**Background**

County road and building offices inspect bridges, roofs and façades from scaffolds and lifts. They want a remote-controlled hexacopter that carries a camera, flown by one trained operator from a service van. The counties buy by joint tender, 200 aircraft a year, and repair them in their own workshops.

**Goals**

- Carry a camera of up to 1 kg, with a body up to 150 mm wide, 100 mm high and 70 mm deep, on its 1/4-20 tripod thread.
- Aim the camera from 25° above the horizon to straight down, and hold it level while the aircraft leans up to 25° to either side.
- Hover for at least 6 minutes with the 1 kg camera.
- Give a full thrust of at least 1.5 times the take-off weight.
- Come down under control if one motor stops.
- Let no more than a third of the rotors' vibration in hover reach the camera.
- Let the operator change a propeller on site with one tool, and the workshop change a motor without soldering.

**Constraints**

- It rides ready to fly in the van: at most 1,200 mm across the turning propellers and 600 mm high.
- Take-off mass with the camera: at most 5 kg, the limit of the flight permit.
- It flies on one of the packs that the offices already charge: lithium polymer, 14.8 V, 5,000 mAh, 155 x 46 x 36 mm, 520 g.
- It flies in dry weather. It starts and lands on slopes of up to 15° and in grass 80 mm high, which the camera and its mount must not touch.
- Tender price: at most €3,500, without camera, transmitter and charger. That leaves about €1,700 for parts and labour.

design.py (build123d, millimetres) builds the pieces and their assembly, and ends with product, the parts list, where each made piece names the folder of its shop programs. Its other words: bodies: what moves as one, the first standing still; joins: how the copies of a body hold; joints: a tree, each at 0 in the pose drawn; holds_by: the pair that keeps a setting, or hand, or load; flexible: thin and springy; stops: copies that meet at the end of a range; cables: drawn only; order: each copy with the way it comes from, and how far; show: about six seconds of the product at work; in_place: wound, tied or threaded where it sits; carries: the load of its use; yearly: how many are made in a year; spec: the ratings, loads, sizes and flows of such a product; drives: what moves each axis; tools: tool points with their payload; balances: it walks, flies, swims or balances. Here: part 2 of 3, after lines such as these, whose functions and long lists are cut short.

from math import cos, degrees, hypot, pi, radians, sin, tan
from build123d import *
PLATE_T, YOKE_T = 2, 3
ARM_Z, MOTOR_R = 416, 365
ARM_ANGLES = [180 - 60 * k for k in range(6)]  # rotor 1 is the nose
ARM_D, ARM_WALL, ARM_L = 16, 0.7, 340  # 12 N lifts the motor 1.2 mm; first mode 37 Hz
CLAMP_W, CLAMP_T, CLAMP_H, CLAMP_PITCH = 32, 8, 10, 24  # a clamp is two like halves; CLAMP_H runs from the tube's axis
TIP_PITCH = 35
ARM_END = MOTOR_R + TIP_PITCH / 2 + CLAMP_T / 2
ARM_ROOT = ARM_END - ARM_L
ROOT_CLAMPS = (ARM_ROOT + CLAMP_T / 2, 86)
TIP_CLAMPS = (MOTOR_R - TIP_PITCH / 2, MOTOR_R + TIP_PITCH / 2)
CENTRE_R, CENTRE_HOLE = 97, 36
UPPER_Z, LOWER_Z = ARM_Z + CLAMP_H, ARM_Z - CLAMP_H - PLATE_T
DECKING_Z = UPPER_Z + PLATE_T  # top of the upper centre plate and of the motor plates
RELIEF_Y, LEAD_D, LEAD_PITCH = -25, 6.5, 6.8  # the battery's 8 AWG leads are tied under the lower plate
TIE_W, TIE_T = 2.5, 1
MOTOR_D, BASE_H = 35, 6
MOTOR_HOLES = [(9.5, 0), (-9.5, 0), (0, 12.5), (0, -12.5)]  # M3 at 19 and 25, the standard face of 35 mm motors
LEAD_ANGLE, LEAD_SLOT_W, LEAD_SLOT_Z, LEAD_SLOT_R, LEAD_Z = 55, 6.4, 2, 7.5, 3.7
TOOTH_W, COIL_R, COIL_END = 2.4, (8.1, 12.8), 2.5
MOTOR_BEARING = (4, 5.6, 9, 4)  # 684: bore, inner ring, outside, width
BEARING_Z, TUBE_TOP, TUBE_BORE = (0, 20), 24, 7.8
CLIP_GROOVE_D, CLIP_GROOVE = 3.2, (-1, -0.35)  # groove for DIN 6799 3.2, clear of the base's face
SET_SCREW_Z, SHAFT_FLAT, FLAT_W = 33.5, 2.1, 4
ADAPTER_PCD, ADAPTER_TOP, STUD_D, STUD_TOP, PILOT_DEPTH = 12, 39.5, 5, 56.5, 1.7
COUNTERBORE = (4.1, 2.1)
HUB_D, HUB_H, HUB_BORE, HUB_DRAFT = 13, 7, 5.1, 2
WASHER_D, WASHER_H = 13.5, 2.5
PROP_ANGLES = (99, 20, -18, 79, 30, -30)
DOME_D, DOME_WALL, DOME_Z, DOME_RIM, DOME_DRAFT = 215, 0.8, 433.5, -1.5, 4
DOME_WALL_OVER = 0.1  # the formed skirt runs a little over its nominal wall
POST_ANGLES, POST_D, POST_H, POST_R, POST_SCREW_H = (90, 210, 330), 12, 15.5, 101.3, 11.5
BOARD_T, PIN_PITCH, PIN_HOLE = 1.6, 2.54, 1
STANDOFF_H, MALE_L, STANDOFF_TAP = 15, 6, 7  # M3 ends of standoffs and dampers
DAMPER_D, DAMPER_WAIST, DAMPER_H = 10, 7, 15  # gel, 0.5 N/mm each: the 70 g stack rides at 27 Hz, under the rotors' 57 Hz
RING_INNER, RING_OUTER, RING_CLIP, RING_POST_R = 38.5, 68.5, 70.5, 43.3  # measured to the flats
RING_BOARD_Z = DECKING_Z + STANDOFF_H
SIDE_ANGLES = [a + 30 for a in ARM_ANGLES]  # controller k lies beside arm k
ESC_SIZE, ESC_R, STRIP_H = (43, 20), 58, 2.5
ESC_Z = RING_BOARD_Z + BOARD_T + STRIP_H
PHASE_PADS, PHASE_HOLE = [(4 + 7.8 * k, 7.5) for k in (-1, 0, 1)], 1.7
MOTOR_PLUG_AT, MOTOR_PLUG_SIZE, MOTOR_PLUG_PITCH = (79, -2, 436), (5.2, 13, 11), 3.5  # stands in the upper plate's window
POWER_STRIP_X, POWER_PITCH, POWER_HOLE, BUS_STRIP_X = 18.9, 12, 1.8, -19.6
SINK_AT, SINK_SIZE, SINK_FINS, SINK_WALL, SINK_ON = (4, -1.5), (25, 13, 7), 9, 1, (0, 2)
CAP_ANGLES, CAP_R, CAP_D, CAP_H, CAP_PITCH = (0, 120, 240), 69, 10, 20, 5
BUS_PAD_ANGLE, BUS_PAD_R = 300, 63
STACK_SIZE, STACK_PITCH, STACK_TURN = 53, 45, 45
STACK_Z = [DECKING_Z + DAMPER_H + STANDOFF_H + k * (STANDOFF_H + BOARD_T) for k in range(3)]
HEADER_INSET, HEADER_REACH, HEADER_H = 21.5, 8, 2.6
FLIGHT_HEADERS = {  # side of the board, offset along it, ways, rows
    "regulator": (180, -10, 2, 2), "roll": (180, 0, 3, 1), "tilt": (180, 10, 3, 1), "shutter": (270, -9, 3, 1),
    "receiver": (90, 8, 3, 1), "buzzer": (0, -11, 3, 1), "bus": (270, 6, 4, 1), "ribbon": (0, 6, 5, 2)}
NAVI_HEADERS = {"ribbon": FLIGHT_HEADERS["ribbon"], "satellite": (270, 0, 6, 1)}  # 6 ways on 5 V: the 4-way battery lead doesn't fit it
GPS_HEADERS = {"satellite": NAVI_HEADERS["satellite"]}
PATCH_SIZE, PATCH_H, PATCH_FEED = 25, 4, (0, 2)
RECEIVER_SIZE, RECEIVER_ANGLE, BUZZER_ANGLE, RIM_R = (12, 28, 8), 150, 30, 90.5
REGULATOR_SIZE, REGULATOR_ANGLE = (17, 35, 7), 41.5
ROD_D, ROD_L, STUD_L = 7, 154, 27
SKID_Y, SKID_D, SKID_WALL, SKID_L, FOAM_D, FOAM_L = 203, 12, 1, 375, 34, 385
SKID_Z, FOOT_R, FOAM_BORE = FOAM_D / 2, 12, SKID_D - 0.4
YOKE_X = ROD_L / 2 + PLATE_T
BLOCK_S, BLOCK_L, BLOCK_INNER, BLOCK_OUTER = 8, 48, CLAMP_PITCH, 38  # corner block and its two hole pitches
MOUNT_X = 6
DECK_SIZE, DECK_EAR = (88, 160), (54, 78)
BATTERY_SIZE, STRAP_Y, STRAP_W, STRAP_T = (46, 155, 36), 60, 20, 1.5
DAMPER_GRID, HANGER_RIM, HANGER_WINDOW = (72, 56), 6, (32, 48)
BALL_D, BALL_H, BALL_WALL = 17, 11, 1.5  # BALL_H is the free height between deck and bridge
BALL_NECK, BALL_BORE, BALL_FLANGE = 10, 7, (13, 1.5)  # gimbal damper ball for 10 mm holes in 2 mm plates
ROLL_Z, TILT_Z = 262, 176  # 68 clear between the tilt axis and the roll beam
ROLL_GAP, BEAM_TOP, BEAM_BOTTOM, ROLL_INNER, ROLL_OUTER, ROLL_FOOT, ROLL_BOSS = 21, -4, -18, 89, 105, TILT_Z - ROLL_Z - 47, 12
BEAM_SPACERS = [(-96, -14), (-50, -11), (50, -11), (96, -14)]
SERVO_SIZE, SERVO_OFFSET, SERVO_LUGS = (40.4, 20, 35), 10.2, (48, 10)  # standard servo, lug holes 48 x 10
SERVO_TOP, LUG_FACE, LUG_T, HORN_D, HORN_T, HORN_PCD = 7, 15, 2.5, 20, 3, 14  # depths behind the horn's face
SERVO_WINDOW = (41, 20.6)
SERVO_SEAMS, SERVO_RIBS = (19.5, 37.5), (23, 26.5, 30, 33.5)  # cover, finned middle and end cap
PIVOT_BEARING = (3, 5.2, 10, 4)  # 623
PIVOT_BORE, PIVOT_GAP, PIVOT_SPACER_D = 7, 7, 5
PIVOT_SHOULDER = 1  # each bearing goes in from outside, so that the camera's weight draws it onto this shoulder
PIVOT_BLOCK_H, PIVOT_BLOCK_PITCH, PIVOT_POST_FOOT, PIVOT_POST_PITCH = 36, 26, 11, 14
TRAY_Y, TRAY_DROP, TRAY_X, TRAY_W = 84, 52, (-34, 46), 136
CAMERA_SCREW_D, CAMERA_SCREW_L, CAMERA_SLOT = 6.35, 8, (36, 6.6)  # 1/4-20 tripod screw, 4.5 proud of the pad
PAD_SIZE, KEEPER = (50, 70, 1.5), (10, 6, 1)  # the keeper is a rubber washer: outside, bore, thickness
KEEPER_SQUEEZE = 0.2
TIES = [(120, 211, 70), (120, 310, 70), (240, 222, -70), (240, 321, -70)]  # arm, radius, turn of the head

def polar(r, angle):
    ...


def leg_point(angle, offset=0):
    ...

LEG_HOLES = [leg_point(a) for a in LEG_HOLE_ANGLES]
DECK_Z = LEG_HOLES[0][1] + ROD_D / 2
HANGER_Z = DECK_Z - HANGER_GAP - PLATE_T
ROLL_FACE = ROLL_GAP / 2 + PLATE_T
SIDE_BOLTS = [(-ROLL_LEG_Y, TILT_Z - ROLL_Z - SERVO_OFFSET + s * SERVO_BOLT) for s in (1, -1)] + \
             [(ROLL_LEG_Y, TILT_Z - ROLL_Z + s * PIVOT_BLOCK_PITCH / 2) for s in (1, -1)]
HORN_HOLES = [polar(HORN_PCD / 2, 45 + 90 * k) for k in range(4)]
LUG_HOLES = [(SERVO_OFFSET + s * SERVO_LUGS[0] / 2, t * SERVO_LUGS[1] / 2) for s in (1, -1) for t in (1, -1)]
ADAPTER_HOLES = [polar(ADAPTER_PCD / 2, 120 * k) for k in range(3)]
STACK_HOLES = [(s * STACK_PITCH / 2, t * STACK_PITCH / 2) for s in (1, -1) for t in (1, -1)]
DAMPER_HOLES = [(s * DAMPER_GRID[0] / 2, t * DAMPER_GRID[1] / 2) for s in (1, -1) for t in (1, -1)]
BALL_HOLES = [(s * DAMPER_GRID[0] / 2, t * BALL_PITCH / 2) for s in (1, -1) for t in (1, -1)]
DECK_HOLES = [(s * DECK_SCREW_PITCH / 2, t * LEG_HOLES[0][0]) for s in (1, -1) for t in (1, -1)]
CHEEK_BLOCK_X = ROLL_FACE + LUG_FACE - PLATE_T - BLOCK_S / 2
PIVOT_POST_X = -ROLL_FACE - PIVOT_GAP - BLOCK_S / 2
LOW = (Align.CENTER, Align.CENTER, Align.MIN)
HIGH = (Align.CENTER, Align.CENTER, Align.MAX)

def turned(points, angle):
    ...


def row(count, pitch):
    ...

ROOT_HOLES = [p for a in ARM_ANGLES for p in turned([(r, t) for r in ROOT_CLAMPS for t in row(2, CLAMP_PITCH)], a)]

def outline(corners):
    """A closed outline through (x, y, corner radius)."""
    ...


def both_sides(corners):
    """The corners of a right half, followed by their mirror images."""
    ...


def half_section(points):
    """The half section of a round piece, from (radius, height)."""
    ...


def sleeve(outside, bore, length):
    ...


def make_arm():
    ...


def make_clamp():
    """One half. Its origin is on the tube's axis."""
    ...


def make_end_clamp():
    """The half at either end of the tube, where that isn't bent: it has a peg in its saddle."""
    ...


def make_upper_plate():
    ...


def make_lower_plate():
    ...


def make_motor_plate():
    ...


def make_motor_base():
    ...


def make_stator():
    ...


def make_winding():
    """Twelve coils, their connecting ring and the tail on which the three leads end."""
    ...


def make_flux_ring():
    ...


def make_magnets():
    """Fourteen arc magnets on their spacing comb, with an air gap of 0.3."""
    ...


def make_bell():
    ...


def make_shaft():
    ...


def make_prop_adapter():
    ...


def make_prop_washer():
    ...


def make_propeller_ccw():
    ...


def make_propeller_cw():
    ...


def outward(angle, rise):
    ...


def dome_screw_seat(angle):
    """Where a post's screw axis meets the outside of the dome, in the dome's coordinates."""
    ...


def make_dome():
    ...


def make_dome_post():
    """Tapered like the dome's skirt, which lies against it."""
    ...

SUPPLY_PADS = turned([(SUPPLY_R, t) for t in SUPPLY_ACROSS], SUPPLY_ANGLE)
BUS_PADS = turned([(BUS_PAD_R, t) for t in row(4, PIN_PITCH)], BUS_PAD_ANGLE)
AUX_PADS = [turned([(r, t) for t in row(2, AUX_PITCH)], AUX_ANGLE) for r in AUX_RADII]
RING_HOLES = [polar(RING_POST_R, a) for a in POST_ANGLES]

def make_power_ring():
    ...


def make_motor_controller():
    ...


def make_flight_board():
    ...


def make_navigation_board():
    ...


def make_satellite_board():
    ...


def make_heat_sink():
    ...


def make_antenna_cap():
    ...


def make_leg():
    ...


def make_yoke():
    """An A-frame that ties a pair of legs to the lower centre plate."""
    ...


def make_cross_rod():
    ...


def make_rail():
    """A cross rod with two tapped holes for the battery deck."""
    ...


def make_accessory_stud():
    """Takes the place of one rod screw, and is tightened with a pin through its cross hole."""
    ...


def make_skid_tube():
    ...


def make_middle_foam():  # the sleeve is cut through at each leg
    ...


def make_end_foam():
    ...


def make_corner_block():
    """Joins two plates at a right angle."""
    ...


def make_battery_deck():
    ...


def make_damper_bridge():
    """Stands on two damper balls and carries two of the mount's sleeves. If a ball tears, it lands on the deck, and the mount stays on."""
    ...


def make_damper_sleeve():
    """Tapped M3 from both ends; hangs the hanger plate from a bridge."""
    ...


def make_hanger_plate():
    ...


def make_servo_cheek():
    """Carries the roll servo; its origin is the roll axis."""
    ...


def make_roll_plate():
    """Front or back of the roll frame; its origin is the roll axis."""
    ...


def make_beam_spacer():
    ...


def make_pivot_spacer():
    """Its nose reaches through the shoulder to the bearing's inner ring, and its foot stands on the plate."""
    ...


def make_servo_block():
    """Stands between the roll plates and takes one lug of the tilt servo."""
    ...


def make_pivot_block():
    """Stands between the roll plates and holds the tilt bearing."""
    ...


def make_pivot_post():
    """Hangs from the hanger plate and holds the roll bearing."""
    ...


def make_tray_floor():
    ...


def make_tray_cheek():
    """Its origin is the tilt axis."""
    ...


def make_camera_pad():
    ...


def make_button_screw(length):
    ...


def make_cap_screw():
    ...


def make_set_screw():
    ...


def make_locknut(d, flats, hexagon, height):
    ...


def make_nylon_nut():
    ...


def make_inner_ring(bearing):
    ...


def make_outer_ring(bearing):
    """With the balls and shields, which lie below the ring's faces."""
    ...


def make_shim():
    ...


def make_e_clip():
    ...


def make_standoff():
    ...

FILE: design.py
def make_mount_damper():
    """A hollow ball with a groove at each end; its flanges are pulled through the deck and the bridge. Its origin is on top of the deck."""
    r, neck, bore, flange, lip = BALL_D / 2, BALL_NECK / 2, BALL_BORE / 2, BALL_FLANGE[0] / 2, PLATE_T + BALL_FLANGE[1]
    foot = [(flange, 0), (neck, 0), (neck, -PLATE_T), (flange, -PLATE_T), (flange, -PLATE_T - 0.5), (neck, -lip), (bore, -lip), (bore, 0)]
    with BuildPart() as part:
        with BuildSketch(Plane.XZ):
            with BuildLine():
                Polyline(*foot)
                ThreePointArc((bore, 0), (r - BALL_WALL, BALL_H / 2), (bore, BALL_H))
                Polyline(*[(x, BALL_H - z) for x, z in reversed(foot)])
                ThreePointArc((flange, BALL_H), (r, BALL_H / 2), (flange, 0))
            make_face()
        revolve(axis=Axis.Z)
    return part.part


def make_stack_damper():
    r, waist, cap = DAMPER_D / 2, DAMPER_WAIST / 2, 1.5
    with BuildPart() as part:
        with BuildSketch(Plane.XZ):
            with BuildLine():
                Polyline((r, cap), (r, 0), (0, 0), (0, DAMPER_H), (r, DAMPER_H), (r, DAMPER_H - cap))
                ThreePointArc((r, DAMPER_H - cap), (waist, DAMPER_H / 2), (r, cap))
            make_face()
        revolve(axis=Axis.Z)
        with Locations((0, 0, 0), (0, 0, DAMPER_H)):
            Cylinder(3 / 2, 2 * MALE_L)
    return part.part


def make_servo_case():
    """Its origin is the middle of the horn's face, with the output along z."""
    length, width, height = SERVO_SIZE
    with BuildPart() as part:
        with BuildSketch(Plane.XY.offset(-SERVO_TOP - 2)):
            with Locations((SERVO_OFFSET, 0)):
                RectangleRounded(length, width, 2)
        extrude(amount=-height)
        chamfer(part.faces().sort_by(Axis.Z)[0].edges(), 1)
        for depths, wide, deep in ((SERVO_SEAMS, 0.4, 0.3), (SERVO_RIBS, 1.2, 0.6)):
            with BuildSketch(*[Plane.XY.offset(-depth) for depth in depths]):
                with Locations((SERVO_OFFSET, 0)):
                    Rectangle(length + 2, width + 2)
                    RectangleRounded(length - 2 * deep, width - 2 * deep, 2 - deep, mode=Mode.SUBTRACT)
            extrude(amount=wide / 2, both=True, mode=Mode.SUBTRACT)
        with Locations((SERVO_OFFSET, 0, -SERVO_TOP - 2 - height)):  # the case's four screws
            with GridLocations(length - 7, width - 7, 2, 2):
                Cylinder(2, 1.2, align=LOW, mode=Mode.SUBTRACT)
                Cylinder(1.7, 1.2, align=LOW)
        with BuildSketch(Plane.XY.offset(-SERVO_TOP)):
            with Locations((4, 0)):
                SlotCenterToCenter(8, 14)
        extrude(amount=-2)
        with BuildSketch(Plane.XY.offset(-LUG_FACE)):
            with Locations((SERVO_OFFSET, 0)):
                RectangleRounded(SERVO_LUGS[0] + 6.5, width - 1, 2)
            with Locations(*LUG_HOLES):
                Circle(3.4 / 2, mode=Mode.SUBTRACT)
        extrude(amount=-LUG_T)
        with Locations((0, 0, -SERVO_TOP)):
            Hole(6.1 / 2, depth=6)
    return part.part


def make_servo_horn():
    with BuildPart() as part:
        revolve(half_section([(0, 0), (HORN_D / 2, 0), (HORN_D / 2, -HORN_T), (4.5, -HORN_T), (4.5, 0.1 - SERVO_TOP), (3, 0.1 - SERVO_TOP),
                              (3, -SERVO_TOP - 5.9), (0, -SERVO_TOP - 5.9)]), Axis.Z)
        with Locations(*HORN_HOLES):
            Hole(2 / 2, depth=HORN_T)
    return part.part


def make_camera_screw():
    with BuildPart() as part:
        Cylinder(9, 6, align=HIGH)
        chamfer(part.edges().sort_by(Axis.Z)[0], 1)
        with PolarLocations(9.5, 12):
            Cylinder(1.2, 6, align=HIGH, mode=Mode.SUBTRACT)
        Cylinder(CAMERA_SCREW_D / 2, CAMERA_SCREW_L, align=LOW)
    return part.part


def rounded_box(size, radius):
    with BuildPart() as part:
        Box(*size, align=LOW)
        fillet(part.edges(), radius)
    return part.part


def make_battery():
    return rounded_box(BATTERY_SIZE, 3)


def make_strap():
    width, height = BATTERY_SIZE[0], BATTERY_SIZE[2] + PLATE_T
    with BuildPart() as part:
        with BuildSketch(Plane.XZ):
            with Locations((0, height / 2)):
                RectangleRounded(width + 2 * STRAP_T, height + 2 * STRAP_T, 2)
                RectangleRounded(width, height, 0.5, mode=Mode.SUBTRACT)
        extrude(amount=STRAP_W / 2, both=True)
    return part.part


def make_header(ways, rows):
    """A right-angle header with its keyed plug in place; the lead leaves along x."""
    back = (rows - 0.5) * PIN_PITCH
    with BuildPart() as part:
        with Locations((-back, 0)):
            Box(back + HEADER_REACH, ways * PIN_PITCH, rows * HEADER_H, align=(Align.MIN, Align.CENTER, Align.MIN))
        with Locations((HEADER_REACH - 3, PIN_PITCH, rows * HEADER_H)):
            Box(6, 0.8, 0.6, align=LOW)
        with Locations(*[(-r * PIN_PITCH, t) for t in row(ways, PIN_PITCH) for r in range(rows)]):
            Cylinder(0.45, BOARD_T + 1, align=HIGH)
    return part.part


def make_pin_strip(ways, pitch, hole):
    with BuildPart() as part:
        Box(hole + 1.4, (ways - 1) * pitch + hole + 1.4, STRIP_H, align=LOW)
        with Locations(*[(0, y, STRIP_H / 2) for y in row(ways, pitch)]):
            Cylinder(hole / 2 - 0.05, STRIP_H + 2 * BOARD_T + 1.6)
    return part.part


def keyed_section(wall=0):
    """A motor plug's section, less a wall; two cut corners key it."""
    x, y, cut = MOTOR_PLUG_SIZE[0] / 2 - wall, MOTOR_PLUG_SIZE[1] / 2 - wall, 1.5 - wall / 2
    return outline(both_sides([(x, -y, 0.4), (x, y - cut, 0), (x - cut, y, 0)]))


def make_motor_plug():
    """On the motor's leads, which come in from below."""
    with BuildPart() as part:
        extrude(keyed_section(), -MOTOR_PLUG_SIZE[2])
        extrude(keyed_section(0.6), MOTOR_PLUG_SIZE[2] / 2)
    return part.part


def make_motor_socket():
    """On the controller's leads, which come in from above."""
    with BuildPart() as part:
        extrude(keyed_section(), MOTOR_PLUG_SIZE[2])
        extrude(keyed_section(0.6), MOTOR_PLUG_SIZE[2] / 2, mode=Mode.SUBTRACT)
    return part.part


def make_capacitor():
    with BuildPart() as part:
        Cylinder(CAP_D / 2, CAP_H, align=LOW)
        fillet(part.edges().sort_by(Axis.Z)[-1], 0.8)
        with GridLocations(0, CAP_PITCH, 1, 2):
            Cylinder(0.4, BOARD_T + 1, align=HIGH)
    return part.part


def make_patch_antenna():
    with BuildPart() as part:
        with BuildSketch():
            RectangleRounded(PATCH_SIZE, PATCH_SIZE, 2)
        extrude(amount=PATCH_H)
        with Locations(PATCH_FEED):
            Cylinder(0.45, BOARD_T + 0.5, align=HIGH)
    return part.part


def make_buzzer():
    with BuildPart() as part:
        Cylinder(6, 9.5, align=LOW)
        with Locations((0, 0, 9.5)):
            Hole(1, depth=2)
    return part.part


PLUG_L = 16
FUSE_SIZE = (70, 16, 14)  # with its holder and the leads' lugs


def make_battery_plug():
    """Flanged socket on the battery's leads, which come in from -x."""
    with BuildPart() as part:
        with BuildSketch(Plane.YZ):
            RectangleRounded(38, 11, 4)
        extrude(amount=-4)
        with BuildSketch(Plane.YZ):
            RectangleRounded(22, 9, 2)
        extrude(amount=-PLUG_L)
        with BuildSketch(Plane.YZ):
            RectangleRounded(14, 6, 1)
        extrude(amount=-7, mode=Mode.SUBTRACT)
    return part.part


def make_frame_plug():
    with BuildPart() as part:
        with BuildSketch(Plane.YZ):
            RectangleRounded(16, 8, 2)
        extrude(amount=PLUG_L / 2)
        with BuildSketch(Plane.YZ):
            RectangleRounded(14, 6, 1)
        extrude(amount=-7)
    return part.part


def make_lead_plug(length, width, height):
    """A keyed plug on a lead's free end; the lead comes in from -x."""
    with BuildPart() as part:
        Box(length, width, height, align=(Align.MIN, Align.CENTER, Align.CENTER))
        with Locations((length / 2, width / 4, height / 2)):
            Box(length, 1, 0.7, align=LOW)
        with Locations((length, 0)):
            Box(length, width - 1.6, height - 1.6, mode=Mode.SUBTRACT)
    return part.part


def make_cable_tie(d, tail=5):
    with BuildPart() as part:
        with BuildSketch(Plane.YZ):
            Circle(d / 2 + TIE_T)
            with Locations((0, d / 2 + 2.2)):
                Rectangle(4, 4)
            with Locations((0, d / 2 + 3.5)):
                Rectangle(TIE_T, tail, align=(Align.CENTER, Align.MIN))
            Circle(d / 2, mode=Mode.SUBTRACT)
        extrude(amount=TIE_W / 2, both=True)
    return part.part


def make_relief_tie():
    """Goes through the lower plate and round both battery leads; its origin is the plate's underside."""
    width, height = LEAD_PITCH + LEAD_D, PLATE_T + LEAD_D + 1.6
    with BuildPart() as part:
        with BuildSketch(Plane.XZ):
            with Locations((0, PLATE_T - height / 2)):
                RectangleRounded(width + 2 * TIE_T, height + 2 * TIE_T, 1.2)
                RectangleRounded(width, height, 0.2, mode=Mode.SUBTRACT)
            with Locations((0, PLATE_T - height - 2)):
                Rectangle(4, 4)
        extrude(amount=TIE_W / 2, both=True)
    return part.part


# The three leads leave the arm's end and loop back to the motor; points lie about the motor's axis, level with the arm.
SLEEVE_D, SLEEVE_BORE, GROMMET_L, GROMMET_GRIP = 7, 5.8, 4, 0.3
LEAD_H = CLAMP_H + PLATE_T + LEAD_Z
LOOPS = {  # bend radius, corners, radius of the last corner on the leads' way into the motor
    "folded": (8.5, [(32.5, 0, 0), (34, 46, 2), (19, 46, LEAD_H)], 30),
    "long": (10, [(44, 0, 0), (62, 8, 6), (57, 23, 11)], 27.5),
    "wide": (13, [(34, 0, 0), (53, 24, 5)], 72)}
ARM_LOOPS = ("folded", "folded", "folded", "folded", "long", "wide")
LOOP_TIES = {4: (-5, 0.85), 5: (-2, 0.1)}  # arm: the stop at which a straight of its loop begins, and how far along that the tie sits
SPLICE_SIZE = (8, 4.6, 16)  # outside, bore, length


def bends(points, radius):
    """Place and direction at the start, at the beginning, middle and end of each rounded corner, and at the end."""
    points = [Vector(p) for p in points]
    ways = [(b - a).normalized() for a, b in zip(points, points[1:])]
    stops = [(points[0], ways[0])]
    for corner, come, go in zip(points[1:], ways, ways[1:]):
        half = radians(come.get_angle(go)) / 2
        back = radius * tan(half)
        stops += [(corner - come * back, come), (corner + (go - come).normalized() * radius * (1 / cos(half) - 1), (come + go).normalized()),
                  (corner + go * back, go)]
    return stops + [(points[-1], ways[-1])]


def loop_stops(kind):
    radius, corners, last = LOOPS[kind]
    return bends([(ARM_END - MOTOR_R - GROMMET_L, 0, 0), *corners, *[(*polar(r, LEAD_ANGLE), LEAD_H) for r in (last, MOTOR_D / 2 + 4)]], radius)


def make_lead_sleeve(stops):
    points = [place for place, _ in stops]
    with BuildPart() as part:
        with BuildLine() as path:
            Line(*points[:2])
            for k in range(1, len(points) - 1, 3):
                ThreePointArc(*points[k:k + 3])
                Line(*points[k + 2:k + 4])
        with BuildSketch(Plane(origin=stops[0][0], z_dir=stops[0][1])):
            Circle(SLEEVE_D / 2)
            Circle(SLEEVE_BORE / 2, mode=Mode.SUBTRACT)
        sweep(path=path.wire())
    return part.part


def make_grommet():
    """Keeps the leads off the arm's cut edge, and grips their wrap."""
    bore, plug = (SLEEVE_D - GROMMET_GRIP) / 2, (ARM_D + GROMMET_GRIP) / 2 - ARM_WALL
    with BuildPart() as part:
        revolve(half_section([(bore, -GROMMET_L), (plug - 0.5, -GROMMET_L), (plug, 0.5 - GROMMET_L), (plug, 0), (ARM_D / 2, 0), (ARM_D / 2, 1), (bore, 1)]), Axis.Z)
    return part.part


def make_edge_grommet():
    """Keeps the battery's leads off the cut edge of the lower plate."""
    seat, top = CENTRE_HOLE / 2, PLATE_T + 1.5
    with BuildPart() as part:
        revolve(half_section([(seat - 1.5, -1.5), (seat + 2, -1.5), (seat + 2, 0), (seat, 0), (seat, PLATE_T), (seat + 2, PLATE_T), (seat + 2, top),
                              (seat - 1.5, top)]), Axis.Z)
    return part.part


# ================================================================ places
X, Y, Z = Vector(1, 0, 0), Vector(0, 1, 0), Vector(0, 0, 1)
OVER = Rot(180, 0, 0)


def at(origin, z_dir, x_dir=None):
    return Plane(origin=Vector(origin), x_dir=x_dir, z_dir=z_dir).location


def about(angle):
    return Rot(0, 0, angle)


def way(place, axis=Z):
    return Plane(place).from_local_coords(axis) - place.position


def spot(place, *point):
    return (place * Pos(*point)).position


ARMS = [about(a) * Pos(0, 0, ARM_Z) for a in ARM_ANGLES]
MOTORS = [about(a) * Pos(MOTOR_R, 0, DECKING_Z) for a in ARM_ANGLES]
ROTORS = [Pos(m.position) * about(a) for m, a in zip(MOTORS, PROP_ANGLES)]
# Bolts draw two plain clamps and two end clamps shut on each arm. Their halves count: root lower, root upper, tip lower, tip upper.
CLAMPS, END_CLAMPS = [[arm * Pos(r, 0, 0) * about(turn) * half for arm in ARMS for r, turn in pair for half in (OVER, Pos())]
                      for pair in (((ROOT_CLAMPS[1], 0), (TIP_CLAMPS[0], 180)), ((ROOT_CLAMPS[0], 180), (TIP_CLAMPS[1], 0)))]
# The inner root bolts lie under the power ring, so their heads are below. The outer ones of nose and tail screw into the yokes' blocks.
INNER_BOLTS = [k for k, hole in enumerate(ROOT_HOLES) if hypot(*hole) < RING_OUTER]
YOKE_BOLTS = [k for k, (x, _) in enumerate(ROOT_HOLES) if abs(abs(x) - ROOT_CLAMPS[1]) < 0.1]
NUTTED_BOLTS = [k for k in range(len(ROOT_HOLES)) if k not in YOKE_BOLTS]
ROOT_BOLTS = [Pos(x, y, LOWER_Z) * OVER if k in INNER_BOLTS else Pos(x, y, DECKING_Z) for k, (x, y) in enumerate(ROOT_HOLES)]
TIP_BOLTS = [m * Pos(x, y) for m in MOTORS for x in row(2, TIP_PITCH) for y in row(2, CLAMP_PITCH)]
CONTROLLERS = [about(a - 90) * Pos(0, ESC_R, ESC_Z) for a in SIDE_ANGLES]
MOTOR_PLUGS = [about(a) * Pos(*MOTOR_PLUG_AT) for a in SIDE_ANGLES]
STACK = [Pos(0, 0, z) * about(STACK_TURN) for z in STACK_Z]
STACK_POSTS = turned(STACK_HOLES, STACK_TURN)
DOME = Pos(0, 0, DOME_Z)
RECEIVER = about(RECEIVER_ANGLE) * Pos(RIM_R, 0, DECKING_Z)
BUZZER = about(BUZZER_ANGLE) * Pos(RIM_R, 0, DECKING_Z)
DOME_SCREWS = [DOME * at(dome_screw_seat(a), outward(a, DOME_DRAFT)) * Pos(0, 0, DOME_WALL_OVER) for a in POST_ANGLES]


def header_place(board, header, under=False):
    return board * about(header[0]) * Pos(HEADER_INSET, header[1], 0) * (OVER if under else Pos(0, 0, BOARD_T))


FLIGHT_PLUGS = {name: header_place(STACK[0], header) for name, header in FLIGHT_HEADERS.items()}
SERVO_PLUGS = [FLIGHT_PLUGS[name] for name, header in FLIGHT_HEADERS.items() if header[2] == 3]
SATELLITE_PLUGS = [header_place(STACK[1], NAVI_HEADERS["satellite"]), header_place(STACK[2], GPS_HEADERS["satellite"], True)]
RIBBON_PLUGS = [FLIGHT_PLUGS["ribbon"], header_place(STACK[1], NAVI_HEADERS["ribbon"])]

ENDS = SIDES = (-1, 1)  # nose, tail; near, far
LEGS = [at((e * (YOKE_X - PLATE_T / 2) - s * PLATE_T / 2, 0, 0), X * s, Y * s) for e in ENDS for s in SIDES]
YOKE_BLOCKS = [about(a) * Pos(ROOT_CLAMPS[1], 0, LOWER_Z - BLOCK_S / 2) * about(180) for a in (180, 0)]
RODS = [(s * LEG_HOLES[k][0], LEG_HOLES[k][1]) for k in (0, 2, 3) for s in SIDES]  # the first two are the rails
ROD_ENDS = [at((e * (YOKE_X + YOKE_T * (k < 2)), y, z), X * e) for e in ENDS for k, (y, z) in enumerate(RODS)]
STUD = ROD_ENDS[len(RODS)]
ROD_SCREWS = [place for place in ROD_ENDS if place is not STUD]
LEG_BOLTS = [at((e * (YOKE_X + YOKE_T), s * LEG_HOLES[1][0], LEG_HOLES[1][1]), X * e) for e in ENDS for s in SIDES]
REGULATOR = at((-YOKE_X, -leg_point(REGULATOR_ANGLE)[0], leg_point(REGULATOR_ANGLE)[1]), -X, -Y) * about(REGULATOR_ANGLE)

DECK = Pos(MOUNT_X, 0, DECK_Z)
HANGER = Pos(MOUNT_X, 0, HANGER_Z)
LEAD_LEVEL = LOWER_Z - LEAD_D / 2 - 1.6  # just under the edge grommet
ROLL_AXIS, TILT_AXIS = Vector(MOUNT_X, 0, ROLL_Z), Vector(MOUNT_X, 0, TILT_Z)
SERVOS = [at(ROLL_AXIS + X * ROLL_FACE, -X, -Y), at(TILT_AXIS - Y * (TRAY_Y + PLATE_T), Y, -Z)]
PIVOTS = [at(ROLL_AXIS - X * (ROLL_FACE + PIVOT_GAP), X, Y), at(TILT_AXIS + Y * (TRAY_Y + PLATE_T + PIVOT_GAP), -Y, X)]
PIVOT_HOUSINGS = [p * Pos(0, 0, -BLOCK_S) * Rot(0, 180, 0) for p in PIVOTS]  # their seats open away from the plates that they carry
PIVOT_SEATS = [p * Pos(0, 0, -PIVOT_SHOULDER) for p in PIVOTS]
SERVO_BLOCKS = [SERVOS[1] * Pos(SERVO_OFFSET, 0, BLOCK_S / 2 - LUG_FACE) * about(a) * Pos(0, SERVO_WINDOW[0] / 2) for a in (90, -90)]
ROLL_BOLTS = [at(ROLL_AXIS + Vector(ROLL_FACE, y, z), X) for y, z in BEAM_SPACERS + SIDE_BOLTS]
TRAY = Pos(MOUNT_X, 0, TILT_Z - TRAY_DROP)
CHEEK_BLOCK = HANGER * Pos(CHEEK_BLOCK_X, 0, -BLOCK_S / 2) * OVER
TRAY_BLOCKS = [TRAY * Pos(0, s * (TRAY_Y - BLOCK_S / 2), PLATE_T + BLOCK_S / 2) * about(90 * s) * OVER for s in SIDES]
MOUNT_BLOCKS = [CHEEK_BLOCK * OVER, *TRAY_BLOCKS]
BLOCK_FACE = BLOCK_S / 2 + PLATE_T
BLOCK_SCREWS = [block * at((BLOCK_S / 2 + YOKE_T, y, 0), X) for block in YOKE_BLOCKS for y in row(2, BLOCK_OUTER)] + \
               [block * seat for block in MOUNT_BLOCKS for seat in
                [Pos(0, y, BLOCK_FACE) for y in row(2, BLOCK_INNER)] + [at((BLOCK_FACE, y, 0), X) for y in row(2, BLOCK_OUTER)]]
BRIDGE_LEVEL = DECK * Pos(0, 0, PLATE_T + BALL_H)

POWER_PLUG = Pos(-90, -195, 320) * about(-113)
MAIN_FUSE = at((-ROD_L / 2, -leg_point(REGULATOR_ANGLE)[0], leg_point(REGULATOR_ANGLE)[1]), X, Y)  # inside the leg, behind the servo regulator
LEAD_PLUGS = {"balance": at((-70, -123, 330), Z, (-0.97, -0.24, 0)), "light": Pos(-129, -65, 352) * about(-105) * Rot(0, 30, 0),
              "video": at((-122, -113, 325), Z, (-0.99, 0.14, 0)), "shutter": Pos(-87, -86, 358) * about(-100) * Rot(0, 30, 0)}
LIGHT_WAY = [Vector(-98, -39, 386), Vector(-120, -49, 370), *[spot(LEAD_PLUGS["light"], x, 0, 0) for x in (-9, 0)]]
LIGHT_SLEEVE = [0.85 * LIGHT_WAY[0] + 0.15 * LIGHT_WAY[1], *LIGHT_WAY[1:3], spot(LEAD_PLUGS["light"], -2, 0, 0)]
SPLICE = at((-93, -51, 393), (0.46, -0.89, 0))
AUX_DROP = about(210) * Pos(70, 8)  # where the accessory leads pass the centre plates


def loop_tie(k):
    first, along = LOOP_TIES[k]
    (start, ahead), (end, _) = loop_stops(ARM_LOOPS[k])[first:][:2]
    return ARMS[k] * Pos(MOTOR_R, 0, 0) * at(start + (end - start) * along, ahead.cross(ahead.cross(Z)), ahead)  # head below


# ================================================================ wiring
def through(stops, body="frame"):
    kept = [stop for k, stop in enumerate(stops) if k == 0 or (stop[0] - stops[k - 1][0]).length > 0.3]
    return [[body, [round(v, 2) for v in p], [round(v, 3) for v in d]] for p, d in kept]


def run(points, radius, body="frame"):
    """A cable's way through the corners given, each rounded to radius."""
    return through(bends(points, radius), body)


def cable(d, colour, points):
    return {"d": d, "finish": f"{colour} plastic", "through": run(points, 3.2 * d)}


PHASE_COLOURS = ("grey", "black", "blue")

def controller_wire(k, j):
    """From pad j of controller k over to the motor's socket."""
    pad, pole = spot(CONTROLLERS[k], *PHASE_PADS[j], BOARD_T), spot(MOTOR_PLUGS[k], 0, (1 - j) * MOTOR_PLUG_PITCH, MOTOR_PLUG_SIZE[2])
    return cable(2, PHASE_COLOURS[j], [pad, pad + Z * 7, (pole.X, pole.Y, pad.Z + 7), pole])


def phase_wire(k, j):
    """From pole j of motor k's plug, in between the centre plates, along the arm and round the loop to the stator."""
    across, up = [(1.08, -0.62), (0, 1.25), (-1.08, -0.62)][j]
    side, arm, pole = about(SIDE_ANGLES[k]), ARMS[k], spot(MOTOR_PLUGS[k], 0, (1 - j) * MOTOR_PLUG_PITCH, -MOTOR_PLUG_SIZE[2])
    level, turn, motor = ARM_Z + up, ARM_ROOT - 7, arm * Pos(MOTOR_R, 0, 0)
    inside = run([pole, (pole.X, pole.Y, level), spot(side, ARM_ROOT + 12, -across, level), spot(side, turn, -across, level),
                  spot(arm, turn, across, up), spot(arm, ARM_END - 12, across, up)], 6.4)
    loop = []
    for place, ahead in loop_stops(ARM_LOOPS[k]):
        left = Z.cross(ahead).normalized()
        loop.append((place + left * across + ahead.cross(left) * up, ahead))
    loop.append((loop[-1][0] + ahead * (MOTOR_D / 2 + 4 - sum(COIL_R) / 2 - 0.8), ahead))
    outside = through([(spot(motor, *p), way(motor, d)) for p, d in loop])
    return {"d": 2, "finish": f"{PHASE_COLOURS[j]} plastic", "through": inside + outside}


def mouth(plug, ahead=0, across=0, rows=1):
    return spot(plug, HEADER_REACH + ahead, across, rows * HEADER_H / 2)


CORES = dict(zip(("brown", "red", "orange"), row(3, 1)))  # of a servo lead: ground, supply, pulse


def beside(points, core):
    return [Vector(p) + Vector(0.9, 0.9, 0.9) * core for p in points]


def down_the_middle(plug, core, x, y, level, pitch=PIN_PITCH):
    """One core from a plug on the flight board, in under the board and down through both centre plates."""
    bend = mouth(plug, 7, core * pitch)
    low = bend - Z * (14 - 0.9 * core)
    return [mouth(plug, 0, core * pitch), bend, low, *beside([(x, y, bend.Z - 14), (x, y, level)], core)]


def power_leads():
    """The frame's pair stays side by side from its plug to its pads."""
    leads, front, top = [], -BATTERY_SIZE[1] / 2, RING_BOARD_Z + BOARD_T + LEAD_D / 2
    for colour, t, pad in zip(("red", "black"), SIDES, SUPPLY_PADS):
        x = t * LEAD_PITCH / 2
        cell = Vector(MOUNT_X - 17 + 1.3 * x, front, DECK_Z + 20)
        leads.append(cable(LEAD_D, colour, [cell, cell - Y * 9, spot(POWER_PLUG, -34, 4 * t, 0), spot(POWER_PLUG, -PLUG_L, 4 * t, 0)]))
        down = [spot(POWER_PLUG, PLUG_L / 2, 4 * t, 0), spot(POWER_PLUG, 30, 4 * t, 0), spot(POWER_PLUG, 30, 4 * t, -43)]
        half, over = FUSE_SIZE[0] / 2, 0 if colour == "red" else (FUSE_SIZE[1] + LEAD_D) / 2 + 1  # the minus lead passes over the fuse
        ahead, start, end = [spot(MAIN_FUSE, along, over, FUSE_SIZE[2] / 2) for along in (-half - 25, -half, half)]
        up = [(end.X, -76 - 4 * t, end.Z), (end.X, -76 - 4 * t, 345), (x, 2.2 * RELIEF_Y - x, LEAD_LEVEL),
              (x, 4.5 - t, LEAD_LEVEL), (x, 4.5 - t, top), (*pad, top)]
        leads += [cable(LEAD_D, colour, points) for points in ([down + [ahead, start], [end] + up] if colour == "red" else [down + [ahead] + up])]
    for colour, t in zip(("green", "white", "yellow", "black", "red"), row(5, 1.3)):
        cell = Vector(MOUNT_X - 18 + t, front, DECK_Z + 29)
        leads.append(cable(1.2, colour, [cell, cell - Y * 5, spot(LEAD_PLUGS["balance"], -22, t, 0), spot(LEAD_PLUGS["balance"], 0, t, 0)]))
    return leads


def accessory_leads():
    """Three pairs from the ring, down through the windows beside the nose arm."""
    leads, under = [], RING_BOARD_Z - 7
    for k, pads in enumerate(AUX_PADS):
        for colour, pad, t in zip(("red", "black"), pads, SIDES):
            window = spot(AUX_DROP, 2.2 * k, 1.1 * t, 0)
            tail = [[(-86 + t, -62, 385), (-92 + t, -85, 310), spot(REGULATOR, 2 * t - 3, REGULATOR_SIZE[1] / 2 + 14, 3.5),
                     spot(REGULATOR, 2 * t - 3, REGULATOR_SIZE[1] / 2, 3.5)],
                    [(-87, -70 + t, 381), (-104 + t, -88, 356), (-108 + t, -114 + t, 325), spot(LEAD_PLUGS["video"], 0, t, 0)],
                    [point + Vector(0.7, -0.7, 0) * t for point in LIGHT_WAY]][k]
            leads.append(cable(1.8, colour, [(*pad, RING_BOARD_Z), (*pad, under), window + Z * under, window + Z * (385 - 2 * k), *tail]))
    return leads


def servo_leads():
    leads, riser, back = [], DECK_SIZE[0] / 2 + MOUNT_X + 12, 2 - SERVO_TOP - SERVO_SIZE[2]
    for colour, core in CORES.items():
        roll_end, tilt_end = [[spot(servo, SERVO_OFFSET + SERVO_SIZE[0] / 2 + out, 1.2 * core, back) for out in (12, 0)] for servo in SERVOS]
        leads.append(cable(1.2, colour, down_the_middle(FLIGHT_PLUGS["roll"], core, 12, -4, 387) + beside([(riser + 4, -33, 387), (riser + 4, -33, 300)], core) + roll_end))
        crossing = Vector(riser + 7, 0, ROLL_Z)  # the tilt lead passes to the roll frame on its axis, so that rolling doesn't pull it
        tilt = cable(1.2, colour, down_the_middle(FLIGHT_PLUGS["tilt"], core, 10, -10, 384) +
                     beside([(crossing.X + 3, -22, 384), crossing + Vector(3, 14, 20), crossing + Y * 14, crossing], core))
        tilt["through"] += run(beside([crossing - Y * 4, crossing - Y * 40, (riser - 4, -66, ROLL_Z - 16), (MOUNT_X + 18, -107, ROLL_Z + 1), (MOUNT_X + 3, -100, ROLL_Z + 1),
                                       (MOUNT_X - 2, -113, ROLL_Z), (MOUNT_X - 3, -116, TILT_Z + 35), (MOUNT_X - 15, -124, TILT_Z + 15),
                                       tilt_end[0] - X * (15 + tilt_end[0].X - MOUNT_X)], core) + tilt_end, 4, "roll frame")
        shutter = down_the_middle(FLIGHT_PLUGS["shutter"], core, -10, -10, 393) + beside([spot(SPLICE, 0, 0, z) for z in (-7, SPLICE_SIZE[2] + 5)], core)
        leads += [tilt, cable(1.2, colour, shutter + [spot(LEAD_PLUGS["shutter"], x, 1.5 * core, 0) for x in (-9, 0)])]
    for colour, core in zip(("black", "red"), SIDES):
        supply = down_the_middle(FLIGHT_PLUGS["regulator"], core, -12.5, -3, 386, PIN_PITCH / 2) + beside([(-87, -52, 386), (-88, -84, 310)], core)
        leads.append(cable(1.6, colour, supply + [spot(REGULATOR, 4 + 1.5 * core, REGULATOR_SIZE[1] / 2 + out, 3.5) for out in (14, 0)]))
    return leads


def signal_leads():
    bus_pad, bus = Vector(*polar(BUS_PAD_R, BUS_PAD_ANGLE), RING_BOARD_Z + BOARD_T), FLIGHT_PLUGS["bus"]
    leads = [cable(1.2, colour, [(*pad, bus_pad.Z), (*pad, mouth(bus).Z), mouth(bus, 8, t), mouth(bus, 0, t)])
             for colour, pad, t in zip(("red", "black", "grey", "white"), BUS_PADS, row(4, PIN_PITCH))]
    leads += [cable(1.2, "light grey", [mouth(RIBBON_PLUGS[0], 0, t, 2), mouth(RIBBON_PLUGS[0], 8, t, 2), mouth(RIBBON_PLUGS[1], 8, t, 2),
                                        mouth(RIBBON_PLUGS[1], 0, t, 2)]) for t in row(10, PIN_PITCH / 2)]
    below, above = SATELLITE_PLUGS
    leads += [cable(1.2, colour, [mouth(below, 0, t), mouth(below, 6, t), mouth(above, 6, -t), mouth(above, 0, -t)])
              for colour, t in zip(("red", "black", "grey", "white", "yellow", "green"), row(6, PIN_PITCH))]
    for unit, height, name, wires in ((RECEIVER, RECEIVER_SIZE[2], "receiver", ("black", "red", "orange")), (BUZZER, 9.5, "buzzer", ("black", "red"))):
        plug = FLIGHT_PLUGS[name]
        leads += [cable(1.2, colour, [spot(unit, 3, t, height), spot(unit, 3, t, mouth(plug).Z - DECKING_Z), mouth(plug, 10, t), mouth(plug, 0, t)])
                  for colour, t in zip(wires, row(3, PIN_PITCH))]
    leads += [cable(1, "black", [spot(RECEIVER, 3 + t, -RECEIVER_SIZE[1] / 2, 2), spot(RECEIVER, 3 + t, -20, 2), (-93, 85 - 3.5 * t, DECKING_Z + 1)]) for t in SIDES]
    return leads


# ================================================================ assembly
if __name__ == "__main__":
    arm, clamp, end_clamp, motor_plate, grommet = make_arm(), make_clamp(), make_end_clamp(), make_motor_plate(), make_grommet()
    base, stator, winding, bell, flux_ring, magnets = make_motor_base(), make_stator(), make_winding(), make_bell(), make_flux_ring(), make_magnets()
    shaft, shim, e_clip, adapter, washer = make_shaft(), make_shim(), make_e_clip(), make_prop_adapter(), make_prop_washer()
    ccw, cw = make_propeller_ccw(), make_propeller_cw()
    button = {length: make_button_screw(length) for length in (8, 10, 20, 30)}
    cap_screw, set_screw, nut, prop_nut = make_cap_screw(), make_set_screw(), make_locknut(3, 5.5, 2.4, 4), make_locknut(5, 8, 4.7, 6.2)
    inner_684, outer_684 = make_inner_ring(MOTOR_BEARING), make_outer_ring(MOTOR_BEARING)
    inner_623, outer_623 = make_inner_ring(PIVOT_BEARING), make_outer_ring(PIVOT_BEARING)
    folded_sleeve, tie, sleeve_tie = make_lead_sleeve(loop_stops("folded")), make_cable_tie(ARM_D), make_cable_tie(SLEEVE_D, 1)
    standoff, post, motor_plug, motor_socket = make_standoff(), make_dome_post(), make_motor_plug(), make_motor_socket()
    stack_damper, mount_damper, damper_sleeve, nylon_nut = make_stack_damper(), make_mount_damper(), make_damper_sleeve(), make_nylon_nut()
    damper_bridge = make_damper_bridge()
    controller, sink, capacitor = make_motor_controller(), make_heat_sink(), make_capacitor()
    power_strip, bus_strip = make_pin_strip(2, POWER_PITCH, POWER_HOLE), make_pin_strip(3, PIN_PITCH, PIN_HOLE)
    servo_plug, satellite_plug, ribbon_plug = make_header(3, 1), make_header(6, 1), make_header(5, 2)
    leg, yoke, rod, rail, block = make_leg(), make_yoke(), make_cross_rod(), make_rail(), make_corner_block()
    skid, middle_foam, end_foam, strap = make_skid_tube(), make_middle_foam(), make_end_foam(), make_strap()
    roll_plate, beam_spacer, pivot_spacer, servo_block = make_roll_plate(), make_beam_spacer(), make_pivot_spacer(), make_servo_block()
    servo_case, servo_horn, cheek = make_servo_case(), make_servo_horn(), make_tray_cheek()
    hub_z = ADAPTER_TOP + HUB_H / 2
    assembly = Compound(children=[
        Pos(0, 0, LOWER_Z) * make_lower_plate(),  # Lower plate-1
        Pos(0, 0, LOWER_Z) * make_edge_grommet(),  # Edge grommet-1
        Pos(0, 0, UPPER_Z) * make_upper_plate(),  # Upper plate-1
        *[a * at((ARM_ROOT, 0, 0), X, Y) * arm for a in ARMS],  # Arm
        *[place * clamp for place in CLAMPS],  # Clamp
        *[place * end_clamp for place in END_CLAMPS],  # End clamp
        *[place * button[30] for place in ROOT_BOLTS],  # Root bolt
        *[ROOT_BOLTS[k] * Pos(0, 0, LOWER_Z - DECKING_Z) * OVER * nut for k in NUTTED_BOLTS],  # Root nut
        *[m * Pos(0, 0, -PLATE_T) * motor_plate for m in MOTORS],  # Motor plate
        *[place * button[30] for place in TIP_BOLTS],  # Tip bolt
        *[place * Pos(0, 0, -PLATE_T - 2 * CLAMP_H) * OVER * nut for place in TIP_BOLTS],  # Tip nut
        *[m * base for m in MOTORS],  # Motor base
        *[m * Pos(x, y, -PLATE_T) * OVER * button[8] for m in MOTORS for x, y in MOTOR_HOLES],  # Motor screw
        *[m * stator for m in MOTORS],  # Stator
        *[m * winding for m in MOTORS],  # Winding
        *[m * Pos(0, 0, z) * outer_684 for m in MOTORS for z in BEARING_Z],  # Motor bearing outer
        *[m * Pos(0, 0, z) * inner_684 for m in MOTORS for z in BEARING_Z],  # Motor bearing inner
        *[r * shaft for r in ROTORS],  # Shaft
        *[r * Pos(0, 0, CLIP_GROOVE[1]) * shim for r in ROTORS],  # Shim
        *[r * Pos(0, 0, CLIP_GROOVE[0] + 0.025) * e_clip for r in ROTORS],  # E-clip
        *[r * bell for r in ROTORS],  # Bell
        *[r * flux_ring for r in ROTORS],  # Flux ring
        *[r * magnets for r in ROTORS],  # Magnets
        *[r * at((-SHAFT_FLAT - 6, 0, SET_SCREW_Z), -X) * set_screw for r in ROTORS],  # Set screw
        *[r * adapter for r in ROTORS],  # Prop adapter
        *[r * Pos(x, y, ADAPTER_TOP - COUNTERBORE[1]) * cap_screw for r in ROTORS for x, y in ADAPTER_HOLES],  # Adapter screw
        *[r * Pos(0, 0, hub_z) * ccw for r in ROTORS[0::2]],  # Propeller CCW
        *[r * Pos(0, 0, hub_z) * cw for r in ROTORS[1::2]],  # Propeller CW
        *[r * Pos(0, 0, ADAPTER_TOP + HUB_H) * washer for r in ROTORS],  # Prop washer
        *[r * Pos(0, 0, ADAPTER_TOP + HUB_H + WASHER_H) * prop_nut for r in ROTORS],  # Prop nut
        *[a * at((ARM_END, 0, 0), X) * grommet for a in ARMS],  # Grommet
        *[a * Pos(MOTOR_R, 0, 0) * folded_sleeve for a in ARMS[:4]],  # Folded sleeve
        ARMS[4] * Pos(MOTOR_R, 0, 0) * make_lead_sleeve(loop_stops("long")),  # Long sleeve-1
        ARMS[5] * Pos(MOTOR_R, 0, 0) * make_lead_sleeve(loop_stops("wide")),  # Wide sleeve-1
        *[loop_tie(k) * sleeve_tie for k in LOOP_TIES],  # Sleeve tie
        *[place * motor_plug for place in MOTOR_PLUGS],  # Motor plug
        *[place * motor_socket for place in MOTOR_PLUGS],  # Motor socket
        *[about(a) * Pos(r, 0, ARM_Z) * Rot(turn, 0, 0) * tie for a, r, turn in TIES],  # Green tie
        Pos(DOME_D / 2 + 5, 0, ARM_Z) * Rot(-40, 0, 0) * tie,  # Black tie-1
        Pos(0, RELIEF_Y, LOWER_Z) * make_relief_tie(),  # Relief tie-1
        DOME * make_dome(),  # Dome-1
        *[about(a) * Pos(POST_R, 0, DECKING_Z) * post for a in POST_ANGLES],  # Dome post
        *[place * button[8] for place in DOME_SCREWS],  # Dome screw
        *[about(a) * Pos(POST_R, 0, UPPER_Z) * OVER * button[8] for a in POST_ANGLES],  # Post screw
        *[Pos(*p, DECKING_Z) * standoff for p in RING_HOLES],  # Ring standoff
        *[Pos(*p, UPPER_Z) * OVER * nylon_nut for p in RING_HOLES],  # Ring nut
        Pos(0, 0, RING_BOARD_Z) * make_power_ring(),  # Power ring-1
        *[Pos(*p, RING_BOARD_Z + BOARD_T) * button[8] for p in RING_HOLES],  # Ring screw
        *[about(a) * Pos(CAP_R, 0, RING_BOARD_Z + BOARD_T) * capacitor for a in CAP_ANGLES],  # Capacitor
        *[c * controller for c in CONTROLLERS],  # Motor controller
        *[c * Pos(POWER_STRIP_X, 0, -STRIP_H) * power_strip for c in CONTROLLERS],  # Power pins
        *[c * Pos(BUS_STRIP_X, 0, -STRIP_H) * bus_strip for c in CONTROLLERS],  # Bus pins
        *[CONTROLLERS[k] * Pos(*SINK_AT, BOARD_T) * Rot(90, 0, 0) * sink for k in SINK_ON],  # Heat sink
        *[Pos(*p, DECKING_Z + STANDOFF_H) * stack_damper for p in STACK_POSTS],  # Stack damper
        *[Pos(*p, UPPER_Z) * OVER * nylon_nut for p in STACK_POSTS],  # Damper nut
        *[Pos(*p) * seat * standoff for seat in (Pos(0, 0, DECKING_Z), *[Pos(0, 0, z) * OVER for z in STACK_Z[1:]]) for p in STACK_POSTS],  # Stack standoff
        STACK[0] * make_flight_board(),  # Flight board-1
        STACK[1] * make_navigation_board(),  # Navigation board-1
        STACK[2] * make_satellite_board(),  # Satellite board-1
        *[Pos(*p, STACK_Z[2] + BOARD_T) * nylon_nut for p in STACK_POSTS],  # Stack nut
        STACK[2] * Pos(0, 0, BOARD_T) * make_patch_antenna(),  # Patch antenna-1
        STACK[2] * Pos(0, 0, BOARD_T) * make_antenna_cap(),  # Antenna cap-1
        *[place * servo_plug for place in SERVO_PLUGS],  # Servo plug
        FLIGHT_PLUGS["regulator"] * make_header(2, 2),  # Regulator plug-1
        FLIGHT_PLUGS["bus"] * make_header(4, 1),  # Bus plug-1
        *[place * satellite_plug for place in SATELLITE_PLUGS],  # Satellite plug
        *[place * ribbon_plug for place in RIBBON_PLUGS],  # Ribbon plug
        RECEIVER * rounded_box(RECEIVER_SIZE, 1),  # Receiver-1
        BUZZER * make_buzzer(),  # Buzzer-1
        REGULATOR * rounded_box(REGULATOR_SIZE, 2),  # Servo regulator-1
        *[place * block for place in YOKE_BLOCKS + MOUNT_BLOCKS],  # Corner block
        *[place * button[8] for place in BLOCK_SCREWS],  # Block screw
        *[at((e * (YOKE_X + YOKE_T / 2) - YOKE_T / 2, 0, 0), X, Y) * yoke for e in ENDS],  # Yoke
        *[place * leg for place in LEGS],  # Leg
        *[place * button[10] for place in LEG_BOLTS],  # Leg bolt
        *[place * Pos(0, 0, -YOKE_T - PLATE_T) * OVER * nut for place in LEG_BOLTS],  # Leg nut
        *[at((0, y, z), X, Y) * rail for y, z in RODS[:2]],  # Rail
        *[at((0, y, z), X) * rod for y, z in RODS[2:]],  # Cross rod
        *[place * button[10] for place in ROD_SCREWS],  # Rod screw
        STUD * make_accessory_stud(),  # Accessory stud-1
        *[at((-SKID_L / 2, s * SKID_Y, SKID_Z), X) * skid for s in SIDES],  # Skid tube
        *[at((-ROD_L / 2, s * SKID_Y, SKID_Z), X) * middle_foam for s in SIDES],  # Middle foam
        *[at((e * YOKE_X, s * SKID_Y, SKID_Z), X * e) * end_foam for e in ENDS for s in SIDES],  # End foam
        DECK * make_battery_deck(),  # Battery deck-1
        *[DECK * Pos(x, y, PLATE_T) * button[8] for x, y in DECK_HOLES],  # Deck screw
        DECK * Pos(0, 0, PLATE_T) * make_battery(),  # Battery-1
        *[DECK * Pos(0, s * STRAP_Y) * strap for s in SIDES],  # Strap
        POWER_PLUG * make_battery_plug(),  # Battery plug-1
        POWER_PLUG * make_frame_plug(),  # Frame plug-1
        MAIN_FUSE * rounded_box(FUSE_SIZE, 1),  # Main fuse-1
        LEAD_PLUGS["balance"] * make_lead_plug(10, 9, 4),  # Balance plug-1
        LEAD_PLUGS["light"] * make_lead_plug(12, 12, 7),  # Light plug-1
        LEAD_PLUGS["video"] * make_lead_plug(14, 6, 3.5),  # Video plug-1
        LEAD_PLUGS["shutter"] * make_lead_plug(12, 7, 4),  # Shutter plug-1
        Pos(LIGHT_WAY[0]) * make_lead_sleeve(bends([p - LIGHT_WAY[0] for p in LIGHT_SLEEVE], SLEEVE_D)),  # Light sleeve-1
        SPLICE * sleeve(*SPLICE_SIZE),  # Splice cover-1
        *[DECK * Pos(x, y, PLATE_T) * mount_damper for x, y in BALL_HOLES],  # Mount damper
        *[BRIDGE_LEVEL * Pos(x, 0) * damper_bridge for x in row(2, DAMPER_GRID[0])],  # Damper bridge
        *[HANGER * Pos(x, y, PLATE_T) * damper_sleeve for x, y in DAMPER_HOLES],  # Damper sleeve
        *[Pos(x, y) * seat * button[8] for seat in (HANGER * OVER, BRIDGE_LEVEL * Pos(0, 0, PLATE_T)) for x, y in DAMPER_HOLES],  # Damper screw
        HANGER * make_hanger_plate(),  # Hanger plate-1
        SERVOS[0] * Pos(0, 0, -LUG_FACE) * make_servo_cheek(),  # Servo cheek-1
        PIVOT_HOUSINGS[0] * make_pivot_post(),  # Pivot post-1
        *[HANGER * Pos(PIVOT_POST_X, y, PLATE_T) * button[8] for y in row(2, PIVOT_POST_PITCH)],  # Pivot post screw
        *[s * servo_case for s in SERVOS],  # Servo
        *[s * servo_horn for s in SERVOS],  # Servo horn
        *[s * Pos(x, y, PLATE_T) * cap_screw for s in SERVOS for x, y in HORN_HOLES],  # Horn screw
        *[s * Pos(x, y, -LUG_FACE - LUG_T) * OVER * button[10] for s in SERVOS for x, y in LUG_HOLES],  # Servo screw
        *[SERVOS[0] * Pos(x, y, PLATE_T - LUG_FACE) * nut for x, y in LUG_HOLES],  # Servo nut
        *[at(ROLL_AXIS + X * x, X, Y) * roll_plate for x in (-ROLL_FACE, ROLL_GAP / 2)],  # Roll plate
        *[place * Pos(0, 0, -PLATE_T - ROLL_GAP) * beam_spacer for place in ROLL_BOLTS[:4]],  # Beam spacer
        *[place * button[30] for place in ROLL_BOLTS],  # Roll bolt
        *[place * Pos(0, 0, -2 * ROLL_FACE) * OVER * nut for place in ROLL_BOLTS],  # Roll nut
        *[place * servo_block for place in SERVO_BLOCKS],  # Servo block
        PIVOT_HOUSINGS[1] * make_pivot_block(),  # Pivot block-1
        *[p * OVER * outer_623 for p in PIVOT_SEATS],  # Pivot bearing outer
        *[p * OVER * inner_623 for p in PIVOT_SEATS],  # Pivot bearing inner
        *[p * pivot_spacer for p in PIVOT_SEATS],  # Pivot spacer
        *[p * Pos(0, 0, -PIVOT_BEARING[3]) * OVER * button[20] for p in PIVOT_SEATS],  # Pivot screw
        *[p * Pos(0, 0, PIVOT_GAP + PLATE_T) * nut for p in PIVOTS],  # Pivot nut
        TRAY * make_tray_floor(),  # Tray floor-1
        *[at(TILT_AXIS + Y * (s * (TRAY_Y + PLATE_T / 2) + PLATE_T / 2), -Y, X) * cheek for s in SIDES],  # Tray cheek
        TRAY * Pos(0, 0, PLATE_T) * make_camera_pad(),  # Camera pad-1
        TRAY * make_camera_screw(),  # Camera screw-1
        TRAY * Pos(0, 0, PLATE_T - KEEPER_SQUEEZE) * sleeve(*KEEPER),  # Keeper-1
    ])


# ================================================================ product
def n(piece, *numbers):
    return [f"{piece}-{k}" for k in numbers]


def nth(piece, k, each):
    """The copies of a piece that belong to unit k, which has so many each."""
    return n(piece, *range(k * each + 1, (k + 1) * each + 1))


def put(copies, come=Z, travel=40):
    return {"put": copies, "from": list(come), "travel": travel}


def group(name, steps):
    return {"group": name, "steps": steps}


def made(name, material, finish, **more):
    return {name: {"folder": name.lower().replace(" ", "_"), "material": material, "finish": finish, **more}}


def thread(d, pitch, start, end, male=False):
    return {"male": male, "d": d, "pitch": pitch, "from": list(start), "to": list(end)}


def propeller(k):
    return f"Propeller {('CCW', 'CW')[k % 2]}-{k // 2 + 1}"


def rotor_body(k):
    single = ("Bell", "Flux ring", "Magnets", "Shaft", "Shim", "E-clip", "Set screw", "Prop adapter", "Prop washer", "Prop nut")
    return [f"{piece}-{k + 1}" for piece in single] + nth("Motor bearing inner", k, 2) + nth("Adapter screw", k, 3) + [propeller(k)]


def arm_joins(k):
    one = lambda piece: f"{piece}-{k + 1}"
    return [[one("Stator"), one("Motor base"), "press"], [one("Flux ring"), one("Bell"), "press"], [one("Magnets"), one("Flux ring"), "glue"],
            [one("Shaft"), one("Bell"), "press"], *[[ring, one("Motor base"), "press"] for ring in nth("Motor bearing outer", k, 2)],
            [one("Grommet"), one("Arm"), "press"], [SLEEVE_NAMES[k], one("Grommet"), "press"],
            *[[one(pins), board, "solder"] for pins in ("Power pins", "Bus pins") for board in (one("Motor controller"), "Power ring-1")]]


def halves(place, arms=range(6)):
    """The clamp halves at one place of these arms: 0 root lower, 1 root upper, 2 tip lower, 3 tip upper."""
    return [nth(piece, k, 4)[place] for k in arms for piece in ("Clamp", "End clamp")]


def root_bolts(which, nuts=False):
    return [f"Root nut-{NUTTED_BOLTS.index(k) + 1}" if nuts else f"Root bolt-{k + 1}" for k in which]


def arm_steps(k):
    one = lambda piece: [f"{piece}-{k + 1}"]
    inner, outer = nth("Motor bearing inner", k, 2), nth("Motor bearing outer", k, 2)
    return [
        group(f"bell {k + 1}", [put(one("Bell")), put(one("Flux ring"), -Z), put(one("Magnets"), -Z), put(one("Shaft"), -Z, 50),
                                put(one("Set screw"), way(ROTORS[k], -X), 20), put(one("Prop adapter")), put(nth("Adapter screw", k, 3))]),
        group(f"arm {k + 1}", [
            put(one("Motor base")), put([outer[0], inner[0]], -Z), put([outer[1], inner[1]]), put(one("Stator") + one("Winding")),
            put([f"@bell {k + 1}"], Z, 50), put(one("Shim"), -Z), {"put": one("E-clip"), "from": list(way(ROTORS[k], -X)), "travel": 25},
            put(one("Motor plate"), -Z), put(nth("Motor screw", k, 4), -Z), put(halves(3, [k]), -Z), put(one("Arm"), -Z), put(halves(2, [k]), -Z),
            put(nth("Tip bolt", k, 4), Z, 70), put(nth("Tip nut", k, 4), -Z), put(one("Grommet"), way(ARMS[k], X))])]

def block_screws(k, face):
    """Of a block of the camera mount; the yokes' blocks have the first four."""
    return nth("Block screw", 2 * (k - 1) + face, 2)


def pivot_steps(k, come):
    """Bearing, screw, spacer and nut of an idler pivot; come points from the bearing toward the plate that it carries."""
    return [put([("Pivot post-1", "Pivot block-1")[k]]), put([f"Pivot bearing outer-{k + 1}", f"Pivot bearing inner-{k + 1}"], -come),
            put([f"Pivot screw-{k + 1}"], -come), put([f"Pivot spacer-{k + 1}"], come), put([("Roll plate-1", "Tray cheek-2")[k]], come),
            put([f"Pivot nut-{k + 1}"], come)]


MOUNT_STEPS = [
    group("tilt pivot", pivot_steps(1, -Y)),
    group("tilt servo", [put(["Servo-2", "Servo horn-2"]), put(n("Servo block", 1, 2), Y), put(nth("Servo screw", 1, 4), -Y),
                         put(["Tray cheek-1"], Y), put(nth("Horn screw", 1, 4), Y)]),
    group("tray", [put(["Tray floor-1"]), put(n("Corner block", 4, 5)), put(block_screws(3, 0) + block_screws(4, 0), -Z), put(["Camera pad-1"]),
                   put(["Camera screw-1"], -Z), put(["Keeper-1"]), put(["@tilt servo"], -Y), put(block_screws(3, 1), -Y, 60),
                   put(["@tilt pivot"], Y), put(block_screws(4, 1), Y)]),
    group("roll pivot", pivot_steps(0, X)),
    group("camera mount", [
        put(["Hanger plate-1"]), put(nth("Damper sleeve", 0, 4)), put(nth("Damper screw", 0, 4), -Z),
        put(["Corner block-3"], -Z), put(block_screws(2, 0)), put(["Servo cheek-1"], -Z, 60), put(block_screws(2, 1), X),
        put(["Servo-1", "Servo horn-1"], X, 60), put(nth("Servo screw", 0, 4), X),
        put(nth("Servo nut", 0, 4), -X, 20), put(["Roll plate-2"], -X, 70), put(nth("Horn screw", 0, 4), -X, 70), put(nth("Roll bolt", 0, 8), X, 60),
        put(nth("Beam spacer", 0, 4), -X, 70), put(["@tray"], -X, 120), put(["@roll pivot"], -X, 70), put(nth("Roll nut", 0, 8), -X),
        put(n("Pivot post screw", 1, 2))])]

GEAR_STEPS = [
    put(["Yoke-1"]), put(n("Leg", 1, 2), X), put(n("Leg bolt", 1, 2), -X), put(n("Leg nut", 1, 2), X),
    put(n("Rail", 1, 2) + nth("Cross rod", 0, 4), X), put(nth("Rod screw", 0, 6), -X), put(n("Leg", 3, 4), X), put(["Yoke-2"], X),
    put(n("Rod screw", 7, 8, 9, 10, 11) + ["Accessory stud-1"], X), put(n("Leg bolt", 3, 4), X), put(n("Leg nut", 3, 4), -X, 15),
    put(n("Middle foam", 1, 2), -Z), put(n("Skid tube", 1, 2), X, 400), put(n("End foam", 1, 2), -X, 130), put(n("End foam", 3, 4), X, 130),
    put(["Corner block-1"], -X), put(nth("Block screw", 0, 2), X), put(["Corner block-2"], X), put(nth("Block screw", 1, 2), -X),
    put(["Battery deck-1"], Z, 120), put(nth("Deck screw", 0, 4)), put(nth("Mount damper", 0, 4)), put(n("Damper bridge", 1, 2)),
    put(["@camera mount"], -Z, 320), put(nth("Damper screw", 1, 4))]
